Small factories and warehouses move pallets between floor lanes and low racks all day, and can't always find drivers. They need an autonomous pallet stacker: a forklift that finds, carries and stacks pallets unattended. A person on foot must also be able to take it over. It is sold and serviced through dealers, whose fitters work on site with hand tools and have no hoist for the battery.

It handles 1200 x 800 pallets from the short side. Their two tunnels are 227 wide, 100 high and open to the floor, and start 72 from the centre line. Pallets stand 100 apart in the racks; floor lanes are 1200 wide. Floors are dry, indoor concrete.

The maker has a general fabrication and machine shop with painting and assembly. Outside suppliers provide castings, forgings, mouldings, extrusions, pressings, springs, gears, hydraulics and electronics.

| Need | Target or limit |
|---|---|
| Yearly volume | 200 |
| Rated load | 1400 kg, centre 600 mm from the fork heel, load up to 1200 mm high |
| Fork top, raised | at least 2300 mm |
| Height with forks down | at most 2300 mm |
| Length x width | at most 2500 x 1100 mm |
| Mass with battery | at most 1300 kg |
| Travel, laden | at least 1.2 m/s |
| Gradient, short | 2% |
| Emergency stop, laden, from full speed | within 1.2 m |
| Steering, straight to full lock | within 2 s |
| Lifting, laden | at least 80 mm/s |
| Work between charges | at least 3 h |
| Existing charger | 24 V, 100 A; contacts 303 and 395 mm above the floor, beside the truck |
| Standards | ISO 3691-4; IEC 62485-3 for battery gas |

# The design

**Where the load stands**

The rated load weighs 13.7 kN and acts 600 mm ahead of the fork heel. A counterbalanced truck with its front axle 100 mm behind the heel has to balance 1400 x 0.7 = 980 kg m. With its own centre 0.8 m behind that axle it needs 1225 kg just to break even, which leaves only 75 kg under the 1300 kg limit for any stability. So I put wheels under the load. Legs outside the pallet don't fit the 100 mm gaps between pallets. The legs therefore run under the forks and into the pallet's tunnels.

The load wheels sit at x = -695, measured from the heel toward the operator, and the drive wheel at 655. The load's centre is at about -608, which is 87 mm inside the wheelbase. Each leg ends in a bogie with two 80 mm rollers, because a single larger wheel doesn't fit under a fork whose top is at 90 mm.

I estimate 8.8 kN on each leg. Over the 898 mm from the front wall to the bogie that is 7.9 kN m. A solid S355 bar of 100 x 60 takes it at 7.9e6 / 60,000 = 132 MPa.

Strength doesn't decide the bar; lean does. With the load up, its weight tips the truck with 13.7 kN x 3.2 m = 44 kN m per radian, and mast and body add about 11. Two solid legs 380 mm apart resist with about 111, from 3EI/L³. A hollow leg with 8 mm walls gives only 74. The rest of the chassis brings 111 down to an estimated 89. A pallet 50 mm off centre then leans the truck by 0.69 / (89 - 55) = 0.02 rad, or about 1.2 degrees, before the castors help. That needs measuring at full height.

**Reaching 2.3 m from under 2.3 m**

A single-stage mast has to reach some 400 mm above the forks, so it would be 2.7 m high at all times. I use two stages. Two rams push the inner mast up by 1250 mm, and two leaf chains over its sheaves double that to 2500. One central ram could do the work, but it would stand where the carriage's cable and the bar for its chains run. The rams go outside the rails.

The carriage weighs about 125 kg, and the inner mast with its rods about 150. The rams need 2 x 1525 x 9.81 + 150 x 9.81 = 31.4 kN. Two 35 mm plungers have 1924 mm², so the pressure is 16.3 MPa, against a relief setting of 20. The bought 2.2 kW power unit gives 5.6 l/min, which lifts the forks at 97 mm/s. An extended rod buckles at about 91 kN over 1280 mm and carries 19 kN at relief. Each chain carries 7.5 kN; a BL544 breaks at 66.7.

The load hangs 724 mm ahead of the chains, a moment of 9.9 kN m. The carriage rollers are 352 mm apart, so each takes 14 kN. The rail channel bends at 5.0e6 / 46,200 = 108 MPa, which is easy. The contact is not: a 75.2 mm roller on a 23 mm line presses at about 780 MPa, and S355 goes on flowing above roughly twice its yield, 710. The rails therefore have to be a rolled mast profile of 18MnNb6, which bears 900; the parts list still says S355 and must be changed.

Each fork carries 4.1 kN m at the heel. A plain channel bent from 8 mm sheet would see 243 MPa there. Two 20 mm knees, cut in one piece from under the fork to up behind the carriage plate, take it at 126 MPa by themselves. The weld toes are an estimated 160 to 175 MPa.

**One wheel that drives and steers**

The traction motor stands upright on the steering axis. Lying beside the 75 mm wheel, motor, brake and encoder would reach 37 + 307 = 344 mm from that axis, far past the ribs at 190. A spur stage of 20:65 and a bevel set of 7:49 give 22.75:1. At 2600 rpm the 230 mm wheel runs at 1.38 m/s.

Laden rolling drag is about 2550 x 9.81 x 0.02 = 500 N. The motor gives 88 N m at the wheel, or 765 N, continuously, and 2350 N at peak. A 2% slope asks for 1000 N, so it is a short-time duty. The nose overhangs the wheel by 442 mm, and the bumper's edge is 20 mm off the floor. The slope uses 9 of that. But a tyre flattened by 3.7 mm and worn by 6 lowers the nose by 9.7 x 1792 / 1350 = 13, and then the edge touches: it has to sit higher.

The brake's 16 N m becomes 364 at the wheel, or 3.2 kN. A tyre that grips at 0.5 can't pass all that on. By the leg estimate the drive end carries 7.4 kN, of which the castors take 2.1, so it brakes with 2.7 and stops the truck in about 0.9 m plus reaction. Forks first, weight leaves the wheel and it takes longer.

Turning the wheel on the spot takes an estimated 130 N m. A 400 W gearmotor through a 5:1 ring gear gives 200, and 400 at peak, at 60 degrees a second. A sealed ball ring carries the wheel load into the drive plate.

Two castors steady the drive end. Rigid ones could lift the drive wheel off a hollow floor, so they ride on sprung arms with 7.4 mm of travel. Shims follow the wear of the rubber tyre.

**Processes for 200 trucks**

Chassis, mast and carriage are laser-cut plate with sawn bar and channel, located by jigs and welded. This suits flat parts with holes cut in place, and edges that can be tapped. Sheet boxes are bent. The bevel case is sand cast in grey iron with 1.5 degrees of draft, then bored. Hood and side covers are vacuum formed in ABS, so they have draft and generous radii. The tiller head's two shells are injection moulded in glass-filled nylon, with 3 mm walls. That is a tool for only 200 sets a year, which I accept for a part the hand holds.

**Seeing, stopping and wiring**

Three laser scanners, at both mast feet and at the nose, look out just above the bumper plate, and a pressure-sensitive edge runs round it. A lowered load hides the floor behind it from them, so guarding for forks-first travel is still to be worked out. A safety controller opens two contactors in series and shuts the brake. A lidar and a camera on the mast navigate. For manual work there is a tiller; a gas spring raises it, and in that mode the truck brakes whenever the tiller is upright.

Hoses cross above the battery and pass the bulkhead through a membrane, which keeps gas from the contactors. Under the lid, though, a gap 28 mm wide is left beside each end of the bulkhead's top, and gas can still pass there. Traction leads drop in on the steering axis, so 90 degrees either way only twists them. The carriage's lead has its own pulley between the chains.

**Building and servicing**

The welded chassis gets its bogies, castors and bumper first. The drive unit, complete under its plate, is lowered in and held by six M8 screws. The mast is bolted on and the carriage rolled in from below. Power unit, battery, covers, tiller and electronics follow.

The 190 kg battery rolls out sideways onto a trolley. The hood comes off with four screws. With the wheel steered across, its screws are reached through an opening in the skirt.

**Check**

- Rated load: the rail tracks see 780 MPa and bear 900 once they are 18MnNb6. The fork welds' fatigue life is to be worked out; fork welds and lean are to be tested.
- Volume: 200 suits these processes; not costed.
- Fork height: met, 2590 mm; lowered, 90 mm fits the tunnels.
- Lowered height: met, 2067 mm over the lidar.
- Length and width: met with the tiller upright, 2247 x 1000 mm over the bumper's edge. Fully lowered, it makes 2.8 m; if the buyer wants 2500 in manual work too, it must be shorter.
- Mass: met by estimate, 1150 kg; to be weighed.
- Travel: met, 1.38 m/s. Gradient: the motor meets it for short runs; the nose misses it on a worn tyre.
- Stop: not shown, about 1.2 m with 0.2 s of reaction. The laden top speed has to come down toward 1.2 m/s; to be tested for grip.
- Steering: met, 1.5 s.
- Lifting: met, 97 mm/s.
- Work between charges: 80% of 5.0 kWh at about 0.9 kW is 4.4 h; to be tested.
- Charger: contacts met; two 255 x 42 strips are centred at 303 and 395 mm. The battery's maker has to confirm that it takes 100 A.
- Standards: to be tested. The battery bay has 210 cm² of vents, but the two gaps beside the bulkhead's top have to be closed first, and forks-first travel still needs its guarding.

One more weak spot: the 15 A control fuse carries an estimated 12 to 14 A, more than the usual 80%. It has to become a 20 A fuse, and I'll measure the current on the first truck.

design.py (build123d, millimetres) builds the pieces and their assembly, and ends with product, the parts list, where each made piece names the folder of its shop programs. Its other words: bodies: what moves as one, the first standing still; joins: how the copies of a body hold; joints: a tree, each at 0 in the pose drawn; stops: copies that meet at the end of a range; loops: pins that close a linkage; couples: gears, screws, belts and cables; rolls: how it runs on the floor; springs: their two ends; cables: drawn only; order: each copy with the way it comes from, and how far; show: about six seconds of the product at work; along: threaded on before the wire is fixed; carries: the load of its use; yearly: how many are made in a year; spec: the ratings, loads, sizes and flows of such a product; drives: what moves each axis; tools: tool points with their payload; unit: two parts of one bought reducer or screw; tolerances: datums, sizes and fits that matter, by piece. Part 1 of 7:

FILE: design.py
"""Driverless pallet stacker, 1400 kg: a pedestrian stacker with a two-stage mast and an automation kit."""
import functools
import math

from build123d import *


# ---- Axes. x runs from the fork heel to the tiller; mast and carriage heights are those with the forks lowered.
LIFT = 1200
RISE = LIFT / 2  # the inner mast goes half as far
STROKE = 1250  # of the rams
BOGIE_X, BOGIE_Z, WHEELBASE = -695, 52, 1350
DRIVE_X = BOGIE_X + WHEELBASE
TILLER_X, PITCH_X, PITCH_Z, PITCH_RANGE = 870, -14, 406, 85
SIDES = (-1, 1)

# ---- Chassis
HALF, SIDE_T, BELLY, RIM_Z, TOP_Z = 390, 10, 30, 868, 910
INSIDE = HALF - SIDE_T
SIDE_X, FRONT_WALL_X, BULKHEAD_X = (168, 655), (203, 215), (454, 464)
SKIRT_T, SKIRT_TOP, NOSE_X, NOSE_R, NOSE_CROWN = 8, 283, 897, 100, 1700
RIB_Y, PLATE_Z = (190, 205), (346, 361)  # ribs and drive plate
PLATE_SCREWS = [(x, s * sum(RIB_Y) / 2) for x in (500, 650, 800) for s in SIDES]
LEG_Y, LEG_W, LEG_Z, LEG_START, LEG_TIP, CHEEK_T = 190, 120, (19, 79), -597, -798, 10  # the width is that over the cheeks
# The legs are solid bar, with a web between the walls: they hold the truck upright with the load raised
LEG_BAR_W, LEG_EDGE, LEG_LAP = LEG_W - 2 * CHEEK_T, 3, 60
LEG_WEB_T, LEG_WEB_TOP, LEG_WEB_WAY = 10, 170, (295, 120)
ROLLER_D, ROLLER_W, ROLLER_CORE, TANDEM, LINK_Y = 80, 74, 64, 50, (39, 49)
LINK_BACK, BOGIE_SWING = [(16, 21), (TANDEM + 22, 9)], 6  # the sloping backs of the links meet welded stops
CASTOR_X, CASTOR_Y, CASTOR_Z, CASTOR_D, TRAIL = 690, 292, 120, 85, 35
SHIM = 1  # shims set the castors to the drive wheel and the guide rollers to their rails
CASTOR_SHIMS = 6  # over each castor; one comes out for each millimetre that the drive tyre wears
PIN_SHIM = 2  # under each pin's circlip, a pack of 0.8 to 3 takes up the width of the welded and coated fork
CASTOR_HOLES = [(a * 40, b * 40) for a in SIDES for b in SIDES]
# Each castor rides on a sprung arm, with 370 N at its droop stop and 184 N/mm, and meets its bump stop after 7.4.
# The drive tyre, drawn unloaded, takes half of that travel as it flattens; the rest is for wear and hollows in the floor
CASTOR_LEVER, CASTOR_ARM_T, SHELF_T, DROOP_L, DROOP_WASHER_T = 195, 15, 12, 100, 4
CASTOR_PACK = CASTOR_SHIMS * SHIM
CASTOR_PIVOT = (CASTOR_X - CASTOR_LEVER, CASTOR_Z + CASTOR_PACK + CASTOR_ARM_T / 2)
COIL_WIRE, COIL_D, COIL_TURNS, COIL_FREE, COIL_FITTED, COIL_GUIDE = 9, 56, 3.5, 86, DROOP_L - DROOP_WASHER_T - SHELF_T, (32, 5, 38)  # the guide's diameter, wall and length
COIL_Z = CASTOR_Z + CASTOR_PACK + CASTOR_ARM_T
SHELF_Z = COIL_Z + COIL_FITTED
BATTERY_X, BATTERY_HALF, BATTERY_Z = (231, 440), 340, (185, 660)
BATTERY_SCREWS, FLOOR_Z = [(x, 360) for x in (270, 410)], (175, 183)
BED_D, BED_AXLE_D, BED_Y, BATTERY_STOP = 40, 12, (-300, -100, 100, 300), (241, 115)  # the battery's rollers, and the screw that stops it 256 out
BED_AXLES = [(y, BATTERY_Z[0] - BED_D / 2) for y in BED_Y]
# Each axle is screwed to the bulkhead and ends 5 short of the front wall, in which its shoulder screw slides
BED_X, BED_END, BED_SHOULDER = (FRONT_WALL_X[1] + 5, BULKHEAD_X[0]), 14, 20
DOOR_X, DOOR_Z, DOOR_SCREWS = (222, 449), (181, 706), [(x, z) for x in (190, 480) for z in (260, 640)]  # the battery slides out on the far side
PUMP_AT, PUMP_PITCH = (250, 632), 82  # y and z of the manifold
HOSE_Y, WAY_Z = 350, 730  # where hoses and leads cross the battery bay
HOSE_WINDOW, BAY_WINDOW = ((-13, 13), (WAY_Z - 90, WAY_Z + 20), 12), ((90, 170), (WAY_Z - 45, WAY_Z + 110), 15)
HOSE_D, POWER_D, BAY_HOSES, BAY_LEADS, ENCODER_WAY = 13, 11, [(156, 715), (130, 735)], [(105, 800), (125, 820)], (10, 70)  # y and z where they pass the walls
SERVICE_HALF, SERVICE_TOP = 44, 212  # opening in the skirt

# ---- Masts and rams
RAIL_D, RAIL_W, RAIL_T = 100, 40, 12
OUTER_X, OUTER_Y, OUTER_Z = 138, 315, (45, 1685)  # middle of the rail, back of its web, its ends
INNER_X, INNER_Y, INNER_Z = 112, 261, (96, 1785)
TIE_X = (OUTER_X + RAIL_D / 2, FRONT_WALL_X[0])
TIE_Z, TIE_H = (250, 800, 1375, 1600), 120
MAST_BOLTS = [(y, dz) for y in (-230, 230) for dz in (-30, 30)]
GUIDE_D, GUIDE_W, GUIDE_HUB, STUB_D, STUB_GAP = 75.2, 26, (50, 23), 35, 3  # guide rollers, with 0.8 of play in their tracks
PAD_STEM, PAD_PLAY = (16, 10), 0.3  # thrust pads
FOOT_ROLLER_Z, TOP_ROLLER_Z, CARRIAGE_ROLLER_Z = 130, 1730, (138, 490)
BRACKET_X, BRACKET_Z, BRACKET_T, BRACKET_DOWEL_D = (107, 166), (1600, 1665), 12, 12
BRACKET_SCREWS, BRACKET_DOWELS = [(x, z) for x in BRACKET_X for z in BRACKET_Z], [(sum(BRACKET_X) / 2, z) for z in BRACKET_Z]
CROWN_T, STOP_T, INNER_TIE_Z, TOP_TIE_X = 25, 12, (250, 940), (273, 288)
SHEAVE_X, SHEAVE_Y, SHEAVE_Z, CHAIN_R, SHEAVE_GAP = 170, 160, 1720, 54, 32
CHAIN_H, CHAIN_GROOVE, CARRIAGE_LEAD_D = 15, 24, 8  # leaf chain BL544: 22.8 over its pins, and 1.05 times that between the flanges (ISO 4347)
ANCHOR_Z, CARRIAGE_ANCHOR_Z, ANCHOR_BAR_T, TAKE_UP, ANCHOR_HEAD, TENSIONER_L = 1600, 300, 20, 35, 50, 70
KEEPER_AT, KEEPER_L, LIFTING_HOLE = (226, 1763), 560, (213, 1838)  # a rod keeps slack chains and the lead in their grooves
FOOT_GUSSET_Y = (320, 328)
RAM_X, RAM_Y, ROD_D, BARREL_D, BORE_D = 127, 360, 35, 55, 45
BARREL_Z, PORT_Z, HEAD_H, HEAD_THREAD_Z, GLAND_DEEP, PISTON_H, SPIGOT_H = (95, 1710), 75, 45, 26.5, 30, 40, 10
PORT_FLAT, BLEED_Z, STRAP_X, STRAP_Z, STRAP_SCREW_Y = 25, 10, (91, 188), 1353, 10
ROD_FOOT = BARREL_Z[0] + 8 + PISTON_H
GLAND_Z, GLAND_H, CAP_H, CAP_PILOT, HEAD_SOCKET = BARREL_Z[1] + HEAD_H, 13, 9, 2, 8
ROD_BUSH, SEAL_FLOOR, ROD_LEAD_IN, SPANNER_HOLE = (39, 20), 3, (2, 15), (5, 5)  # the lead-in's length and angle
GLAND_GROOVE, GROOVE_D, BACK_UP_T = (-27.8, -23), 41.1, 1.4  # for the O-ring, and a back-up ring on its dry side
BACK_UP_Z = GLAND_GROOVE[1] - BACK_UP_T
CAP_SCREWS = [(a * 19, b * 19) for a in SIDES for b in SIDES]
STOP_TUBE = GLAND_Z - GLAND_DEEP - STROKE - ROD_FOOT

# ---- Carriage
FORK_L, FORK_W, FORK_Z, FORK_T, FORK_R, FORK_TIP = 1150, 180, (26, 90), 8, 15, 150
FORK_UNDER, FORK_INSIDE = FORK_Z[1] - FORK_T, FORK_W / 2 - FORK_T
HEEL_X, HEEL_Y = -8, (LEG_Y - FORK_INSIDE, LEG_Y + FORK_INSIDE)  # the faces that the pallet meets; gusset and carriage side lie against the knees
# Two knees in each fork take its moment round the heel in one piece, and a block between them backs the fork's top
KNEE_T, KNEE_X, KNEE_Z, HEEL_BLOCK = 20, (-470, -280), (20, 280), (40, 25)  # x of the knee's toe, and of its step up to the fork's top
KNEE_Y = (FORK_INSIDE - KNEE_T, FORK_INSIDE)
# A steel tube carries the tip sensor's lead along the knee, then along the fork's flange past the leg's cheeks
DUCT_D, DUCT_WALL, DUCT_R = 8, 1.5, 40
DUCT_Y = tuple(y - DUCT_D / 2 for y in KNEE_Y)
DUCT_LINE = [(60, DUCT_Y[0]), (KNEE_X[0] - 10, DUCT_Y[0]), (KNEE_X[0] - 50, DUCT_Y[1]), (-940, DUCT_Y[1]), (-1050, 16)]
CARRIAGE_T, HEEL_T, CARRIAGE_DEEP, CARRIAGE_TOP, BACKREST_TOP, BACKREST_Y = 12, 20, 55, 490, 970, 258
ROLLER_CHEEK_Y, HEEL_SENSOR_Y, HEEL_SENSOR_Z = (204, 219), 35, 70  # the heel sensors face the pallet's middle block
TIP_ANGLE, NOSE_AT, NOSE_DEEP = 21, 5, 36  # the tip runs out flush with the fork's flanges
TIP_END = FORK_TIP - FORK_T * math.sin(math.radians(TIP_ANGLE))
TIP_HALF = FORK_W / 2 - TIP_END * math.tan(math.radians(TIP_ANGLE))
TIP_SENSOR_Z = FORK_UNDER - NOSE_DEEP / 2
PALLET, PALLET_DECK, PALLET_X = (1200, 800, 165), 22, -609
CARTON, SMALL_CARTON = (484, 380, 208), (270, 380, 185)

# ---- Drive unit, about the steering axis
WHEEL_D, WHEEL_W, WHEEL_RIM, WHEEL_PCD = 230, 75, 190, 70
AXLE_Z = WHEEL_D / 2
SPUR_M, SPUR_TEETH, BEVEL_RATIO = 2, (20, 65), 7
PINION_Y = SPUR_M * sum(SPUR_TEETH) / 2
STEER_M, STEER_TEETH = 2.5, (22, 110)
STEER_ANGLE = 360 * 70 / STEER_TEETH[1]  # the pinion faces the 70th tooth
STEER_R = STEER_M * sum(STEER_TEETH) / 2
CASE_Y, CASE_R, NOSE_Y, CHAMBER_Y, CHAMBER_R, CASE_DRAFT = (42, 124), 92, -9, 50, 75, 1.5
TAPER_Y, TAPER_W = (0, 48), 18.25  # backs of the two inner rings
SPUR_CASE_Z, CASE_TOP_Z, RING_GEAR_TOP, SPUR_Z = (238, 278), 293, 316, (256, 274)
COVER_PCD, MOTOR_PCD, INNER_PCD, OUTER_PCD, RING_BORE, PLUG_R = 168, 158, 204, 256, 180, 60
NECK_SCREWS, NECK_DOWELS = [(s * 37, y) for s in SIDES for y in (60, 110)], [(s * 40, PINION_Y) for s in SIDES]
SPLINE, SPLINE_Z, CROWN_HUB_Y, COVER_Y = (1, 28), (64, 80), 80.5, (CASE_Y[1] + 0.8, CASE_Y[1] + 10.8)  # the cover squeezes its gasket by a fifth
TOP_SCREWS = [(s * x, y) for s in SIDES for x, y in ((78, PINION_Y), (45, 149), (45, -20))]
MOTOR_TOP, BRAKE_H, DOG_R, STOP_ANGLES = 530, 48, 158, (-11, 191)
DOG_D, DOG_L, DOG_HOLE = 12, 35, 11.97  # the steering dog is solid and pressed in: it shuts its hole into the spur case, and is the centre switch's target
CROWN_WASHER_T, TOP_SEAT, TOP_RELIEF, STEER_PILOT, RING_DOWEL = 10, 11.5, (29, 12.5), 50.05, (8, 40)
# The bevel pinion's bearings 3305 and NJ 202: bore, diameter and width. The lower one stands just clear of the crown wheel's rim.
PINION_BEARING, TOP_BEARING, PINION_BEARING_Z, PINION_NUT = (25, 62, 25.4), (15, 35, 11), 196, (38, 9)
PINION_NUT_Z = PINION_BEARING_Z + PINION_BEARING[2]
# Shim packs of 0.5 to 1.5, in steps of 0.05, set the bevel gears: under the 3305 the pinion's depth, under the crown wheel the backlash. A third takes up the play over the 3305.
MESH_SHIM, PINION_SHIM = 1, (50, 61.9)
# The safety encoder's pinion faces the ring gear's 90th tooth: the heights of its teeth, its hub's diameter and top, and the set screw's height
ANGLE_AT, ANGLE_TEETH_Z, ANGLE_HUB, ANGLE_SCREW_Z = 360 * 90 / STEER_TEETH[1], (304, 314), (24, 343), 337
ANGLE_PILOT, ANGLE_PCD, ANGLE_SHAFT_D, ANGLE_FLAT = 36.05, 48, 10, 4  # a 58 mm encoder's clamping flange

# ---- Tiller
ARM, ARM_WALL, ARM_START, ARM_STRAIGHT, ARM_R, ARM_BEND, ARM_END, ARM_INTO = 40, 3, 452, 148, 1100, 18, 60, 22
YOKE_Z, YOKE_R, EAR_Y, TILLER_HOUSING_Z, SWING_LUG_W = (364, 374), 41, (26.5, 32.5), 287, 20
STOP_BAR_X, STOP_BAR_H, STUB_GROOVE_Z, STUB_END_Z = (-29, -17), 20, 304.5, 301  # the bar from the pitch pin
SPRING_LOW, SPRING_HIGH, EYE_ROOM = (6, 386), (-6, 680), 5.5  # gas spring pins, from the tiller axis
SPRING_LUG_T, SPRING_LUG_R = 6, 7
# The gas spring swings inside the arm as the tiller is lowered: a short tube on a long rod stays clear of the wall. Its stroke, free length between the eyes, and tube's length
SPRING_STROKE, SPRING_FREE, SPRING_TUBE = 60, 304, 113
# The truck drives only within this zone of pitch. There the cam's lobe is 1 from the face of a switch that reaches 2; at both stops it is over 4 away
CAM_R, CAM_W, DRIVE_ZONE = 20, 8, (15, 70)
PITCH_SWITCH, SENSING_FACE = ((-38, -6), (-18, 2), 8), (5, 3, -14.5)  # the body's x, y and height; the face's diameter, height and y
PITCH_SWITCH_SCREWS = [(-25, -3), (-13, -3)]
HEAD_ROWS = [(-55, -14, 50, 29), (-25, -30, 41, 32), (10, -50, 33, 40), (55, -64, 29, 54), (110, -72, 29, 62), (160, -67, 27, 58), (195, -50, 21, 42)]  # z, x from, x to, half width
LOOP_X, LOOP_Z, LOOP_D, LOOP_R, LOOP_Y, PADDLE_Y = 4, (40, 150), 22, 55, (18, 150), 75
HEAD_EDGE, HEAD_DRAFT, SHELL_T, HEAD_PLATE_X, BELLY_SWITCH_X = 15, 1.5, 3, (-15, LOOP_X - LOOP_D / 2), -12
KEYPAD_X, KEYPAD_BUTTONS, KEYPAD_SCREWS, SHELL_SCREWS = -66, [(-24, 114), (0, 88), (24, 114)], [(s * 28, z) for s in SIDES for z in LOOP_Z], [(0, 78), (0, 122)]

# ---- Covers
HOOD_X, HOOD_HALF, HOOD_T, HOOD_Z, HOOD_SLOT, HOOD_NOTCH = 580, 378, 4, (285, 907), (82, 520), 28
HOOD_ROWS = [(265, 887, 95, 1700), (295, 890, 95, 1700), (325, 888, 95, 1800), (352, 871, 92, 2500), (380, 848, 88, 6000), (420, 842, 85, 6000), (485, 833, 80, 3200), (570, 818, 75, 3000),
             (672, 795, 70, 3000), (770, 767, 62, 3000), (830, 746, 54, 3000), (875, 725, 46, 3000), (905, 703, 40, 3000), (922, 686, 36, 3000)]  # z, nose, corner radius, crown radius
HOOD_SCREWS = [(596, 305), (596, 680)]  # clear of the side covers: with the tiller lowered, the hood slides out between them and no lead is undone
COVER_SCREWS = [(643, 191), (630, 800)]
COVER_EDGE = [(607, 64, 14), (776, 64, 14), (779, 480, 900), (728, 735, 900), (658, 910, 24), (582, 910, 14), (582, 745, 30), (607, 700, 30)]
WELL_D, WELL_SPACER, WELL_T = 22, 3, 2.7  # the side covers' screws lie in wells, where the sheet thins in forming
COVER_H, COVER_T, TRIM_GAP, WALL_ROOM = 15, 3, 0.2, 0.1  # room at the trimmed edges of formed covers, and for their thicker crowns
LID_X, LID_R, LID_SCREW_Y, DECK_SCREW_X, DASH_SCREW_X = (262, 578), 22, 250, 236, (594, 622)
DASH_X, DASH_Y = 630, {"stop": 230, "gauge": 150, "key": 85}
BUNDLE_AT, BUNDLE_SLEEVE_Z, ROOF_WAY = (236, -250), (858, 1048), (346, 0)
BUNDLE_D, BUNDLE_RUN, BUNDLE_TIE_Z = 26, (224, -220), 1300  # where the bundle runs up the mast, and its upper tie

# ---- Automation kit
BUMPER_HALF, BUMPER_X, BUMPER_Z, BUMPER_R, RIM_H, EDGE_W = 478, (98, 1075), (52, 58), (40, 250), 30, 22
BUMPER_SCREWS = [(x, s * 422) for x in (300, 730) for s in SIDES]
HATCH_X, HATCH_HALF = (901, 1015), 170
HATCH_SCREWS = [(x, s * 150) for x in (920, 998) for s in SIDES]
SCANNER_X, SCANNER_Y, GUARD_X, GUARD_TOP, NOSE_SCANNER_X = 210, 435, (134, 284), 176, 932
SCANNER, NOSE_GUARD_X, NOSE_GUARD_TOP = (76, 95, 26), (NOSE_X - SKIRT_T, 960), 204  # the scanner's width, height and half pitch of screws
APRON_WAY = (425, 92)  # y and z of the hole for the scanner's lead; each apron has it at both ends
FLAG_Y, FLAG_Z, FLAG_END, FLAG_GAP = 412, 838, 135, 3
TRAVEL_SWITCH_AT = (INNER_X + RAIL_D / 2 + 6, -235, 156)  # it reads the inner rail over the first 140 of lift, when a pallet is 90 off the floor
ROOF_SCREWS = [(257, 148), (274, 148)]
BOX_X, BOX_Z, BOX_Y, WING_X, WING_Z, TAB_X, TAB_Z = (166, 576), (473, 882), 470, 664, (730, 878), 50, (595, 770)
BOX_T, BOX_SCREWS, BOX_LID_X, BOX_WAY = 6, [(x, z) for x in (235, 545) for z in (510, 845)], (260, 470), (300, 765)
CHARGE_AT, CHARGE_BASE, CHARGE_H, CHARGE_DRAFT = (393, 349), (366, 216), 60, 21
STRIP, STRIP_PITCH, CHARGE_SCREW_X = (255, 42, 8), 92, 100
CONDUIT_D, CONDUIT_IN = 32, [(680, 546), (676, 441)]
CONDUIT_OUT = [(438, 520), (425, 355)]  # y and z at the side box and at the charging block
MODULE_X, MODULE_HALF, MODULE_Z, MODULE_T = (322, 497), 305, (1415, 1760), 3
ARM_BRACKET_Z, ARM_SCREW_Z, MODULE_SCREWS = (1402, 1670), (1420, 1645), [(s * 280, z) for s in SIDES for z in (1450, 1635)]
MODULE_LID_X, MODULE_LID_Y, GLAND_AT = 468, (-200, 200), [(400, y) for y in (-255, -205, -155)]
BUTTON_X, BUTTON_Z, BUTTON_BOX_Z, BUTTON_Y = 255, (1470, 1542), (1420, 1580), 372
PEDESTAL_X, PEDESTAL_HALF, PEDESTAL_TOP, HEAD_AT, HEAD_SIZE = (326, 520), 90, 1945, 426, (170, 144, 62)
PEDESTAL_SCREWS = [(x, s * 108) for x in (345, 430) for s in SIDES]
HEAD_SCREWS, LIDAR_PCD, LAMP_TILT = [(a * 70, b * 57) for a in SIDES for b in SIDES], 60, 25
MAST_GUARD_Y, MAST_GUARD_Z, MAST_GUARD_T = 285, (892, 1325, 1550), 3
GUARD_SCREWS = [(s * MAST_GUARD_Y, z) for s in SIDES for z in MAST_GUARD_Z]
PANEL_Y, PANEL_Z, PANEL_T = (-372, 75), (385, 850), 6  # controller plate
PANEL_SCREWS = [(y, z) for y in (-358, 61) for z in (399, 645, 836)]
BOARD, BOARD_AT, BOARD_POST = (130, 90, 2), (290, 600), 10  # stop relay board
BOARD_HOLES = [(a * 60, b * 40) for a in SIDES for b in SIDES]
BOARD_OUTLETS, BOARD_ROW = (-20, -6, 8, 22, 40), 37  # the terminals of both main contactors, the brake, the charge contactor and the mirror contacts
FLANGE_T, MOTOR_CONTROLLERS = 4.5, ("Traction controller", "Steering controller", "Pump controller")
# Bought electrics: the face each is screwed to, its place there, and width, height and depth
UNITS = {"Traction controller": ("panel", (-270, 745), (150, 160, 70)), "Steering controller": ("panel", (-125, 750), (105, 130, 50)), "Pump controller": ("panel", (-5, 750), (105, 130, 55)),
         "Main contactor-1": ("panel", (-263, 585), (56, 84, 62)), "Main contactor-2": ("panel", (-337, 585), (56, 84, 62)), "Fuse holder": ("panel", (-190, 588), (36, 90, 34)),
         "Charge contactor": ("panel", (-337, 460), (56, 84, 62)), "Charge fuse": ("panel", (-278, 457), (36, 90, 34)), "Control fuse": ("panel", (-232, 460), (36, 90, 34)),
         "Key relay": ("panel", (-190, 460), (36, 90, 34)), "Steering fuse": ("panel", (-60, 460), (36, 90, 34)), "Safety terminal": ("panel", (5, 585), (126, 90, 30)),
         "Horn": ("panel", (20, 460), (70, 90, 32)), "Safety controller": ("box", (450, 770), (130, 120, 60)), "Motion controller": ("box", (460, 620), (130, 110, 48)),
         "DC converter": ("box", (225, 720), (70, 120, 42)), "Circuit breaker": ("box", (315, 695), (70, 80, 30)),
         "Computer": ("module", (60, 1590), (230, 190, 85)), "Network switch": ("module", (-160, 1610), (100, 140, 48)),
         "Radio": ("belly", (385, 20), (90, 130, 60)), "Navigation camera": ("roof", (400, 0), (80, 130, 120)), "Height encoder": ("wall", (60, 95), (80, 110, 88)),
         "Pallet camera": ("carriage", (0, 175), (70, 110, 40))}
FACES = {"panel": Plane.YZ.offset(BULKHEAD_X[1] + PANEL_T), "box": Plane.XZ.offset(HALF + BOX_T), "module": Plane.YZ.offset(MODULE_X[0] + MODULE_T),
         "belly": Plane((0, 0, MODULE_Z[0]), (1, 0, 0), (0, 0, -1)), "roof": Plane.XY.offset(MODULE_Z[1]), "wall": Plane((FRONT_WALL_X[0], 0, 0), (0, -1, 0), (-1, 0, 0)),
         "carriage": Plane((CARRIAGE_T, 0, LIFT), (0, 1, 0), (1, 0, 0))}

PITCH = {3: 0.5, 4: 0.7, 5: 0.8, 6: 1, 8: 1.25, 10: 1.5, 12: 1.75, 14: 1.5, 16: 2, 18: 1}  # M14 and M18 are fine threads
CLEAR = {3: 3.4, 4: 4.5, 5: 5.5, 6: 6.6, 8: 9, 10: 11, 12: 13.5, 16: 17.5}
TIGHT, SHEAVE_FIT = 0.01, 0.05  # interference of bearing seats: N7 and k5, and P6 in the sheaves
BUTTON_HOLE = 22.3  # IEC 60947-5-1
CUT, FAR = Mode.SUBTRACT, 3000
XY, XZ, YZ = Plane.XY, Plane.XZ, Plane.YZ


# ---------------------------------------------------------------- Sketches and features
def corners(points):
    """Each corner of a polygon as its point, radius, the ways to its neighbours and the angle between these."""
    for before, here, after in zip([points[-1], *points], points, [*points[1:], points[0]]):
        p = Vector(*here[:2])
        u, v = (Vector(*before[:2]) - p).normalized(), (Vector(*after[:2]) - p).normalized()
        yield p, here[2] if len(here) > 2 else 0, u, v, math.acos(max(-1, min(1, u.dot(v))))


def outline(*points):
    """A face from corners (x, y) or (x, y, radius)."""
    runs = []
    for p, r, u, v, angle in corners(points):
        reach = r / math.tan(angle / 2) if r else 0
        runs.append((p + u * reach, r and p + (u + v).normalized() * (r / math.sin(angle / 2) - r), p + v * reach))
    edges = []
    for (a, mid, b), following in zip(runs, runs[1:] + runs[:1]):
        if isinstance(mid, Vector):
            edges.append(Edge.make_three_point_arc(a, mid, b))
        if (following[0] - b).length > 1e-6:
            edges.append(Edge.make_line(b, following[0]))
    return Face(Wire(edges))


def inset(points, by):
    """The corners of an anticlockwise outline, moved inward."""
    moved = []
    for p, r, u, v, angle in corners(points):
        convex = 1 if v.cross(u).Z > 0 else -1
        q = p + (u + v).normalized() * (convex * by / math.sin(angle / 2))
        moved.append((q.X, q.Y, r and r - convex * by))
    return moved


def frame(xs, ys, r=0):
    return [(xs[0], ys[0], r), (xs[1], ys[0], r), (xs[1], ys[1], r), (xs[0], ys[1], r)]


def rect(xs, ys, r=0):
    return outline(*frame(sorted(xs), sorted(ys), r))


def about(middle, size):
    return middle - size / 2, middle + size / 2


def polar(r, angle):
    return r * math.cos(math.radians(angle)), r * math.sin(math.radians(angle))


def circle_of(count, diameter, start=0):
    return [polar(diameter / 2, start + 360 * k / count) for k in range(count)]


def mirrored(half):
    """An outline symmetric about x = 0, from its right half."""
    return outline(*half, *[(-p[0], *p[1:]) for p in reversed(half)])


def strip(path, t, r):
    """The section of a bent sheet: its middle line's corners, each (x, y) or (x, y, inner radius)."""
    left, right = [], []
    for k, (p, own, u, v, angle) in enumerate(corners(path)):
        if k in (0, len(path) - 1):
            way = v if k == 0 else -u
            step, radii = Vector(-way.Y, way.X) * (t / 2), (0, 0)
        else:
            turns_left = v.cross(u).Z > 0
            step = (u + v).normalized() * ((t if turns_left else -t) / 2 / math.sin(angle / 2))
            radii = ((own or r), (own or r) + t)[::1 if turns_left else -1]
        left.append(((p + step).X, (p + step).Y, radii[0]))
        right.append(((p - step).X, (p - step).Y, radii[1]))
    return outline(*right, *reversed(left))


def pad(face, a, b, on=XY, mode=Mode.ADD):
    extrude(on.offset(a) * face, b - a, dir=on.z_dir, mode=mode)


def cut(face, a=-FAR, b=FAR, on=XY):
    pad(face, a, b, on, CUT)


def block(xs, ys, zs, r=0, mode=Mode.ADD):
    pad(rect(xs, ys, r), *sorted(zs), mode=mode)


def rod(d, a, b, at=((0, 0),), on=XY, mode=Mode.ADD):
    with Locations(*[on.location * Pos(u, v, (a + b) / 2) for u, v in at]):
        Cylinder(d / 2, abs(b - a), mode=mode)


def drill(d, at=((0, 0),), a=-FAR, b=FAR, on=XY):
    rod(d, a, b, at, on, CUT)


def tapped(d, depth, at, face, way=-1, on=XY):
    """Blind threads from the face at that height, with the core hole and drill point below them."""
    core, floor = (d - PITCH[d]) / 2, depth + 2.5 * PITCH[d]
    for u, v in at:
        here = Plane(on.from_local_coords((u, v, face)), z_dir=on.z_dir * way)
        section = outline((0, 0), (d / 2, 0), (d / 2, depth), (core, depth), (core, floor), (0, floor + 0.6 * core))
        revolve(here.location * (XZ * section), Axis(here.origin, here.z_dir), mode=CUT)


def countersunk(d, at, face):
    """Holes for ISO 10642 screws."""
    drill(CLEAR[d], at)
    with Locations(*[(u, v, face) for u, v in at]):
        Cone(CLEAR[d] / 2, 1.125 * d, 1.125 * d - CLEAR[d] / 2, align=(Align.CENTER, Align.CENTER, Align.MAX), mode=CUT)


def turned(*profile, mode=Mode.ADD):
    """A body of revolution about z from corners (radius, z)."""
    revolve(XZ * outline(*profile), Axis.Z, mode=mode)


def sleeve(bore, d, a, b, edge=0):
    turned((bore / 2, a), *([(d / 2 - edge, a), (d / 2, a + edge), (d / 2, b - edge), (d / 2 - edge, b)] if edge else [(d / 2, a), (d / 2, b)]), (bore / 2, b))


def tray(xs, ys, deep, t, open_left=False):
    """A folded box on z = 0, open upward, bent at a radius of 1 t."""
    (x0, x1), (y0, y1), h, bend = xs, ys, t / 2, 2 * t + 0.5
    pad(strip([(y0 + h, deep), (y0 + h, h), (y1 - h, h), (y1 - h, deep)], t, t), x0 if open_left else x0 + bend, x1 - bend, YZ)
    path = [(x0 + h, deep), (x0 + h, h), (x1 - h, h), (x1 - h, deep)]
    pad(strip([(x0, h), *path[2:]] if open_left else path, t, t), -y1 + bend, -y0 - bend, XZ)


def dome(edge, height, draft, r, wall=0, below=0):
    """The outside of a thermoformed shell on z = 0 or, with a wall, the room in it."""
    slope = math.tan(math.radians(draft))
    side, top = wall / math.cos(math.radians(draft)), height - wall
    ends = [(Pos(0, 0, z) * outline(*inset(edge, side + z * slope))).outer_wire() for z in (-below, top)]
    solid = Solid.make_loft(ends, ruled=True)
    return solid.fillet(r - wall, solid.edges().group_by(Axis.Z)[-1])


def gear(module, teeth, backlash=0.15):
    """Involute teeth of 20 degrees, the first on +x."""
    pitch, involute = module * teeth / 2, lambda a: math.tan(a) - a
    base, root, tip = pitch * math.cos(math.radians(20)), pitch - 1.25 * module, pitch + module
    half = lambda r: math.degrees((math.pi * module / 2 - backlash) / (2 * pitch) + involute(math.radians(20)) - involute(math.acos(min(base / r, 1))))
    low, edges = max(base, root), []
    for k in range(teeth):
        at = lambda r, s, n=k: polar(r, 360 * n / teeth + s * half(r))
        for s in SIDES:
            edges.append(Edge.make_three_point_arc(*[at(r, s) for r in (low, (low + tip) / 2, tip)]))
            if low > root:
                edges.append(Edge.make_line(at(root, s), at(low, s)))
        edges += [Edge.make_three_point_arc(at(tip, -1), at(tip, 0), at(tip, 1)), Edge.make_three_point_arc(at(root, 1), at(root, 0, k + 0.5), at(root, -1, k + 1))]
    return Face(Wire(edges))


def keyed_bore(d, key, deep):
    """A bore with a DIN 6885 keyway on +x."""
    drill(d)
    cut(rect((0, d / 2 + deep), about(0, key)))


def flat_bar(w, h, start, end):
    """A sawn length along z."""
    with BuildPart() as bar:
        block(about(0, w), about(0, h), (start, end))
    return bar.part


def ring(bore, d, width, start=0):
    with BuildPart() as part:
        sleeve(bore, d, start, start + width)
    return part.part


def unit_holes(name):
    """Where a bought unit's screws stand on its face."""
    _, (u, v), (w, h, _) = UNITS[name]
    return [(u + a * (w / 2 - 10), v + b * (h / 2 - 7)) for a in (SIDES if w > 120 else (0,)) for b in SIDES]


def holes_on(face):
    return [p for name, unit in UNITS.items() if unit[0] == face for p in unit_holes(name)]


def nose_corner(nose, half, r, crown):
    """The plan of the nose: x of the corner's centre, and the angle at which the crown takes over."""
    angle = math.asin((half - r) / (crown - r))
    return nose - crown + (crown - r) * math.cos(angle), angle


def nose_plan(start, nose, half, r, crown, draft=0):
    """The plan from x = start round the nose: straight sides, two corners and a crown."""
    lean = math.radians(draft)
    inward = half - (nose_corner(nose, half, r, crown)[0] - start) * math.tan(lean)
    x, angle = nose_corner(nose, inward, r, crown)
    on = lambda a, s: (x + r * math.cos(a), s * (inward - r + r * math.sin(a)))
    side, edges = math.pi / 2 - lean, [Edge.make_line((start, half), (start, -half))]
    edges += [Edge.make_line((start, -half), on(side, -1)), Edge.make_three_point_arc(on(side, -1), on(1, -1), on(angle, -1)), Edge.make_three_point_arc(on(angle, -1), (nose, 0), on(angle, 1)),
              Edge.make_three_point_arc(on(angle, 1), on(1, 1), on(side, 1)), Edge.make_line(on(side, 1), (start, half))]
    return Face(Wire(edges))


# ---------------------------------------------------------------- Chassis: plates lie flat, z through their thickness
def side_plate(near):
    with BuildPart() as plate:
        pad(outline((SIDE_X[0], BELLY), (SIDE_X[1], BELLY), (SIDE_X[1], 840), (634, HOOD_Z[1]), (LID_X[1] + 6, HOOD_Z[1]), (LID_X[1] + 6, RIM_Z), (SIDE_X[0], RIM_Z, 6)), 0, SIDE_T)
        cut(outline((290, 62, 5), (368, 62, 5), (350, 140, 70), (290, 156, 5)))  # way for the scanner and bumper leads
        drill(14, [(478, 112)])  # lashing hole
        drill(6, COVER_SCREWS)
        drill(CLEAR[6], HOOD_SCREWS)
        drill(5, ROOF_SCREWS)
        tapped(5, 10, [(DECK_SCREW_X, SIDE_T / 2)], -RIM_Z, 1, XZ)
        tapped(5, 10, [(x, SIDE_T / 2) for x in DASH_SCREW_X], -HOOD_Z[1], 1, XZ)
        if near:
            drill(6, BOX_SCREWS)
            drill(8, [(CHARGE_AT[0] + s * CHARGE_SCREW_X, CHARGE_AT[1]) for s in SIDES])
            drill(44, [BOX_WAY])
        else:
            ledge = (BATTERY_STOP[0] + 12, BATTERY_Z[1] + 4)  # the battery's stop screw meets it
            cut(outline(*frame(DOOR_X, DOOR_Z, 6)[:3], (ledge[0], DOOR_Z[1], 6), (*ledge, 3), (DOOR_X[0], ledge[1], 3)))
            with Locations((sum(DOOR_X) / 2, 790)), GridLocations(0, 20, 1, 6):  # with the lid's slots, 210 cm2 let the battery's gas out (IEC 62485-3)
                Box(190, 10, FAR, mode=CUT)
            drill(6, DOOR_SCREWS)
    return plate.part


def make_box_side_plate():
    return side_plate(True)


def make_plain_side_plate():
    return side_plate(False)


def make_front_wall():
    leg = about(LEG_Y, LEG_BAR_W + 1)
    with BuildPart() as wall:
        pad(mirrored([(leg[0], BELLY), (leg[0], LEG_Z[1]), (leg[1], LEG_Z[1]), (leg[1], BELLY), (INSIDE, BELLY), (INSIDE, RIM_Z)]), 0, FRONT_WALL_X[1] - FRONT_WALL_X[0])
        drill(CLEAR[12], [(y, z + dz) for y, dz in MAST_BOLTS for z in TIE_Z[:2]])
        for s in SIDES:
            cut(Pos(s * HOSE_Y, 0) * rect(*HOSE_WINDOW))
        drill(10.5, BED_AXLES)
        drill(18, [TRAVEL_SWITCH_AT[1:]])
        drill(5, [(-u, z) for u, z in holes_on("wall")])
        drill(16, [ENCODER_WAY])
    return wall.part


def make_bulkhead():
    with BuildPart() as wall:
        pad(mirrored([(INSIDE, BELLY), (INSIDE, RIM_Z), (HALF - 30, RIM_Z), (HALF - 30, TOP_Z - 2)]), 0, BULKHEAD_X[1] - BULKHEAD_X[0])
        drill(6, PANEL_SCREWS)
        drill(CLEAR[10], [(PUMP_AT[0] + s * PUMP_PITCH / 2, PUMP_AT[1]) for s in SIDES])
        cut(rect(*BAY_WINDOW))  # battery leads and hoses
        drill(CLEAR[8], BED_AXLES)
        tapped(6, 14, [(s * LID_SCREW_Y, 5) for s in SIDES], 2 - TOP_Z, 1, XZ)
    return wall.part


def make_battery_floor():  # open on the near side for the scanner leads and for air
    with BuildPart() as floor:
        block((FRONT_WALL_X[1], BULKHEAD_X[0]), (-BATTERY_HALF - 5, INSIDE), FLOOR_Z)
        for y in BED_Y:
            cut(rect((BATTERY_X[0] - 3, BATTERY_X[1] + 3), about(y, BED_D), 3))
        drill(8, BATTERY_SCREWS)
    return floor.part


def make_battery_door():
    with BuildPart() as door:
        block((DOOR_SCREWS[0][0] - 12, DOOR_SCREWS[-1][0] + 12), (DOOR_Z[0] - 3, DOOR_Z[1] + 12), (0, 3), 8)
        drill(CLEAR[6], DOOR_SCREWS)
    return door.part


def make_nose_skirt():
    x, angle = nose_corner(NOSE_X, HALF, NOSE_R, NOSE_CROWN)
    mid, r, flat = SKIRT_T / 2, NOSE_R - SKIRT_T / 2, 12  # a short flat lies between the rolled arcs
    shoulder = (x + r * math.tan((math.pi / 2 - angle) / 2), HALF - mid)
    peak = (shoulder[0] + shoulder[1] * math.tan(angle), 0, NOSE_CROWN - SKIRT_T - flat / math.tan(angle))
    with BuildPart() as skirt:
        pad(strip([(SIDE_X[1], mid - HALF), (shoulder[0], -shoulder[1]), peak, shoulder, (SIDE_X[1], HALF - mid)], SKIRT_T, NOSE_R - SKIRT_T), BELLY, SKIRT_TOP)
        drill(14, [(-80, 100)], on=YZ)  # for the nose scanner's lead
        cut(rect(about(0, 2 * SERVICE_HALF), (0, SERVICE_TOP)), on=YZ)  # steered across, the wheel's screws or the oil plugs face it; the nose guard shuts it
    return skirt.part


def make_drive_rib():
    end, t = 877, RIB_Y[1] - RIB_Y[0]
    with BuildPart() as rib:
        pad(outline((BULKHEAD_X[1], BELLY), (end, BELLY), (end, SKIRT_TOP - 15), (830, PLATE_Z[0]), (BULKHEAD_X[1], PLATE_Z[0])), 0, t)
        cut(rect((500, 580), (190, 280), 20))
        drill(32, [CASTOR_PIVOT])  # lets the castor arm's pin in
        tapped(8, 18, [(x, t / 2) for x, y in PLATE_SCREWS if y > 0], -PLATE_Z[0], 1, XZ)
    return rib.part


def make_castor_shelf():
    rib, step = RIB_Y[1] - CASTOR_Y, SIDE_X[1] - CASTOR_X
    side, skirt = INSIDE - CASTOR_Y, HALF - SKIRT_T - CASTOR_Y
    with BuildPart() as shelf:
        pad(outline((-70, rib), (70, rib), (70, skirt), (step + 1, skirt), (step + 1, side), (-70, side)), 0, SHELF_T)
        cut(rect((-14.5, 7.5), about(0, 13), 6.5))  # the droop screw leans in it as the arm rises
    return shelf.part


def make_castor_arm():
    half = [(12 - CASTOR_LEVER, LINK_Y[0]), (-75, LINK_Y[0]), (-55, 52, 20), (52, 52, 8)]
    with BuildPart() as arm:
        pad(outline(*[(p[0], -p[1], *p[2:]) for p in half], *reversed(half)), 0, CASTOR_ARM_T)
        drill(8, CASTOR_HOLES + [(0, 0)])
    return arm.part


def make_castor_ear():
    with BuildPart() as ear:
        pad(outline((-20, -20, 20), (40, -20), (110, -14, 4), (110, 14, 4), (40, 20), (-20, 20, 20)), 0, LINK_Y[1] - LINK_Y[0])
        drill(18)
    return ear.part


def make_castor_lug():
    wall = BULKHEAD_X[1] - CASTOR_PIVOT[0]
    with BuildPart() as lug:
        pad(outline((wall, -35), (22, -20, 20), (22, 20, 20), (wall, 35)), 0, CHEEK_T)
        drill(16.2)
    return lug.part


def make_castor_spring():
    return ring(COIL_D - 2 * COIL_WIRE, COIL_D, COIL_FITTED)


def make_spring_guide():  # one seats each end of the spring, and the two meet as the bump stop
    d, wall, length = COIL_GUIDE
    return ring(d - 2 * wall, d, length)


def make_castor_shim():
    with BuildPart() as shim:
        block(about(0, 104), about(0, 104), (0, SHIM), 8)
        drill(CLEAR[8], CASTOR_HOLES)
    return shim.part


def make_mast_foot():
    with BuildPart() as foot:
        pad(outline((80, LEG_Y + LEG_BAR_W / 2), (FRONT_WALL_X[0], LEG_Y + LEG_BAR_W / 2), (FRONT_WALL_X[0], INSIDE), (SIDE_X[0], INSIDE), (SIDE_X[0], HALF), (96, HALF, 10), (80, 330)), 0, OUTER_Z[0] - BELLY)
        drill(20.5, [(RAM_X, RAM_Y)])
    return foot.part


def make_foot_gusset():  # takes the ram's thrust into the front wall
    low, wall = OUTER_Z[0], FRONT_WALL_X[0]
    with BuildPart() as gusset:
        pad(outline((92, low), (wall, low), (wall, 185), (wall - 15, 185), (92, low + 15)), 0, FOOT_GUSSET_Y[1] - FOOT_GUSSET_Y[0])
    return gusset.part


def make_bumper_lug():
    with BuildPart() as lug:
        pad(mirrored([(25, HALF - BUMPER_SCREWS[1][1]), (25, 18, 8)]), 0, 10)
        drill(8)
    return lug.part


def make_leg():
    with BuildPart() as leg:
        pad(rect(about(0, LEG_BAR_W), about(0, LEG_Z[1] - LEG_Z[0]), LEG_EDGE), LEG_START, BULKHEAD_X[0], YZ)
    return leg.part


def make_leg_web():
    with BuildPart() as web:
        block((FRONT_WALL_X[1], BULKHEAD_X[0]), (LEG_Z[1], LEG_WEB_TOP), (0, LEG_WEB_T))
        drill(44, [LEG_WEB_WAY])  # for the leads under the battery
    return web.part


def make_leg_cheek():  # its tail laps the leg's side and is welded all round, and inside across the leg's end
    (low, top), tail = LEG_Z, LEG_START + LEG_LAP
    with BuildPart() as cheek:
        pad(outline((LEG_TIP, 46, 22), (LEG_TIP + 40, low, 50), (LEG_START + 10, low), (tail, low + 15, 8), (tail, top - 15, 8), (LEG_START + 10, top), (LEG_TIP, top, 6)), 0, CHEEK_T)
        drill(16.2, [(BOGIE_X, BOGIE_Z)])
    return cheek.part


def make_leg_nose():
    with BuildPart() as nose:
        block(about(0, LEG_W - 2 * CHEEK_T), (57, LEG_Z[1] - 2), (0, 10))
    return nose.part


def make_bogie_link():
    axle = ROLLER_D / 2 - BOGIE_Z
    with BuildPart() as link:
        pad(mirrored([(LINK_BACK[1][0], axle - 21, 18), (*LINK_BACK[1], 18), (*LINK_BACK[0], 20)]), 0, LINK_Y[1] - LINK_Y[0])
        drill(18)
        drill(20, [(s * TANDEM, axle) for s in SIDES])
    return link.part


def make_bogie_stop():
    return flat_bar(10, 6, 15.5, 41.5)


def make_roller_axle():
    seat, end, r = ROLLER_W / 2 - 14, LINK_Y[1], (20 + TIGHT) / 2
    with BuildPart() as axle:
        turned((0, -end), (9.4, -end), (r, 1 - end), (r, -seat), (12.5, -seat), (12.5, seat), (r, seat), (r, end - 1), (9.4, end), (0, end))
    return axle.part


def make_roller_core():  # seats for two bearings 6204
    end, seat, r, bore = ROLLER_W / 2, ROLLER_W / 2 - 14, ROLLER_CORE / 2, (47 - TIGHT) / 2
    with BuildPart() as core:
        turned((24, -end), (r, -end), (r, end), (24, end), (bore, end - 0.5), (bore, seat), (20.5, seat), (20.5, -seat), (bore, -seat), (bore, 0.5 - end))
    return core.part


def tyre(bore, d, width, edge):
    with BuildPart() as tread:
        turned((bore / 2, -width / 2), (d / 2, -width / 2, edge), (d / 2, width / 2, edge), (bore / 2, width / 2))
    return tread.part


def make_roller_tyre():
    return tyre(ROLLER_CORE, ROLLER_D, ROLLER_W, 3)


def headed_pin(d, fork, head, groove, clip):
    """A pin under its head at z = 0, with a DIN 471 groove past the fork and its shims."""
    grip = fork + PIN_SHIM
    r, g, end = d / 2 - 0.02, groove / 2, -grip - clip - 3
    with BuildPart() as pin:
        turned((0, 3), (head / 2 - 0.5, 3), (head / 2, 2.5), (head / 2, 0), (r, 0), (r, -grip - 0.2), (g, -grip - 0.2), (g, -grip - clip - 0.3), (r, -grip - clip - 0.3), (r, end + 0.6), (r - 0.6, end), (0, end))
    return pin.part


def make_bogie_pin():
    return headed_pin(16, LEG_W, 28, 15.2, 1)

# ---------------------------------------------------------------- Masts
def rail(ends):
    """A rolled channel along z, the back of its web on y = 0 and its flanges toward +y."""
    block(about(0, RAIL_D), (0, RAIL_W), ends)
    block(about(0, RAIL_D - 2 * RAIL_T), (RAIL_T, FAR), (-FAR, FAR), mode=CUT)


def outer_rail(s):
    with BuildPart() as channel:
        rail(OUTER_Z)
        for d, holes in ((10, BRACKET_SCREWS), (BRACKET_DOWEL_D, BRACKET_DOWELS)):
            drill(d, [(-s * (x - OUTER_X), z) for x, z in holes], on=XZ)
    return channel.part


def make_outer_rail_near():
    return outer_rail(-1)


def make_outer_rail_far():
    return outer_rail(1)


def tie_bar():
    block((-OUTER_Y, OUTER_Y), about(0, TIE_H), (0, TIE_X[1] - TIE_X[0]))


def make_lower_tie():
    with BuildPart() as tie:
        tie_bar()
        drill(12, MAST_BOLTS)
    return tie.part


def make_upper_tie():
    with BuildPart() as tie:
        tie_bar()
        drill(5, [(s * MAST_GUARD_Y, MAST_GUARD_Z[1] - TIE_Z[2]) for s in SIDES])
        for s in SIDES:
            tapped(8, 18, [(ARM_SCREW_Z[0] - TIE_Z[2], (TIE_X[1] - TIE_X[0]) / 2)], s * OUTER_Y, -s, YZ)
    return tie.part


def make_guard_bar():
    with BuildPart() as bar:
        block((-OUTER_Y, OUTER_Y), about(0, 30), (0, TIE_X[1] - TIE_X[0]))
        drill(5, [(s * MAST_GUARD_Y, 0) for s in SIDES])
    return bar.part


def make_anchor_bar():
    with BuildPart() as bar:
        pad(outline((TIE_X[1], -210), (252, -210, 10), (252, 210, 10), (TIE_X[1], 210)), 0, ANCHOR_BAR_T)
        drill(CLEAR[16], [(SHEAVE_X + CHAIN_R, s * SHEAVE_Y) for s in SIDES])
        drill(16, [(SHEAVE_X + CHAIN_R, 0)])  # cable tensioner
    return bar.part


def make_ram_saddle():
    with BuildPart() as saddle:
        block(STRAP_X, (0, RAM_Y + 13 - OUTER_Y), about(0, 15))
        cut(rect(about(RAM_X, BARREL_D + 1), (RAM_Y - OUTER_Y - (BARREL_D + 1) / 2, 200), (BARREL_D + 1) / 2))
        for x, way in zip(STRAP_X, (1, -1)):
            tapped(6, 12, [(STRAP_SCREW_Y, 0)], x, way, YZ)
    return saddle.part


def make_ram_strap():  # shuts the barrel in its saddle
    t = 3
    x0, x1, reach = STRAP_X[0] - t / 2, STRAP_X[1] + t / 2, RAM_Y - OUTER_Y + (BARREL_D + 1 + t) / 2
    with BuildPart() as strap:
        pad(strip([(x0, 1), (x0, reach), (x1, reach), (x1, 1)], t, 4), -38, 38)
        drill(CLEAR[6], [(STRAP_SCREW_Y, 0)], on=YZ)
    return strap.part


def make_roller_bracket():  # its two dowels take the roller's 14.4 kN; the screws only hold it flat
    low, top = BRACKET_SCREWS[0][1] - 20, TOP_ROLLER_Z + 47
    with BuildPart() as bracket:
        pad(outline((90, low, 5), (184, low, 5), (184, OUTER_Z[1] + 10), (150, top, 10), (84, top, 10), (84, OUTER_Z[1])), 0, BRACKET_T)
        drill(CLEAR[10], BRACKET_SCREWS)
        drill(BRACKET_DOWEL_D, BRACKET_DOWELS)
        drill(25, [(INNER_X, TOP_ROLLER_Z)])
    return bracket.part


def stub(shoulder):
    end, r, (hole, deep) = shoulder + GUIDE_HUB[1], STUB_D / 2 + 0.01, PAD_STEM
    with BuildPart() as pin:
        turned((0, -10), (11.9, -10), (12.4, -9.5), (12.4, 0), (22, 0), (22, shoulder), (r, shoulder), (r, end - 1), (r - 0.6, end), (hole / 2, end), (hole / 2, end - deep - 1), (0, end - deep - 1 - 0.3 * hole))
    return pin.part


def make_roller_stub():
    return stub(STUB_GAP - SHIM)


def make_top_roller_stub():  # two more stand at the foot of the inner mast
    return stub(STUB_GAP + RAIL_T - SHIM)


def make_thrust_pad():  # takes side loads to the rail's web, so that the roller's face runs free
    r, deep, face = PAD_STEM[0] / 2 + 0.04, PAD_STEM[1], RAIL_W - RAIL_T + 2 - STUB_GAP - GUIDE_HUB[1] - PAD_PLAY
    with BuildPart() as thrust:
        turned((0, -deep), (r - 0.8, -deep), (r, 0.8 - deep), (r, 0), (22, 0), (22, face - 0.6), (20, face), (0, face))
    return thrust.part


def inner_rail(s):
    with BuildPart() as channel:
        rail(INNER_Z)
        drill(25, [(-s * (OUTER_X - INNER_X), FOOT_ROLLER_Z)], on=XZ)
        tapped(6, 16, [(a * (RAIL_D - RAIL_T) / 2, 26) for a in SIDES], INNER_Z[0], 1)
    return channel.part


def make_inner_rail_near():
    return inner_rail(-1)


def make_inner_rail_far():
    return inner_rail(1)


def make_track_rail():
    with BuildPart() as channel:
        rail((FOOT_ROLLER_Z + 45, INNER_Z[1]))
    return channel.part


def make_inner_tie():
    with BuildPart() as tie:
        block(about(0, 2 * INNER_Y - 20), about(0, 90), (0, 20))
    return tie.part


def make_mast_crown():
    x0, x1 = about(INNER_X, RAIL_D)
    half = [(x0, 300), (RAM_X - 22, RAM_Y + 22, 12), (RAM_X + 22, RAM_Y + 22, 12), (x1, 300)]
    with BuildPart() as crown:
        pad(outline(*half, *[(p[0], -p[1], *p[2:]) for p in reversed(half)]), 0, CROWN_T)
        drill(16, [(RAM_X, s * RAM_Y) for s in SIDES])  # each rod finds its own line before its screw is tightened
    return crown.part


def make_top_cheek():
    x, top = INNER_X + RAIL_D / 2, INNER_Z[1] + CROWN_T
    with BuildPart() as cheek:
        pad(outline((x, 1720), (292, 1720, 4), (290, 1805, 60), (245, 1858, 60), (175, 1869, 150), (112, 1853, 10), (104, top), (x, top)), 0, RAIL_T)
        drill(CLEAR[10], [KEEPER_AT])
        drill(14, [LIFTING_HOLE])
    return cheek.part


def make_top_tie():
    with BuildPart() as tie:
        block(about(0, 2 * (INNER_Y - RAIL_T)), (1724, 1806), (0, TOP_TIE_X[1] - TOP_TIE_X[0]))
    return tie.part


def make_sheave_cheek():
    with BuildPart() as cheek:
        pad(outline((138, SHEAVE_Z - 30, 25), (205, SHEAVE_Z - 30, 20), (TOP_TIE_X[0], 1730), (TOP_TIE_X[0], INNER_Z[1]), (138, INNER_Z[1])), 0, 10)
        drill(25.2, [(SHEAVE_X, SHEAVE_Z)])
        drill(CLEAR[12], [KEEPER_AT])
    return cheek.part
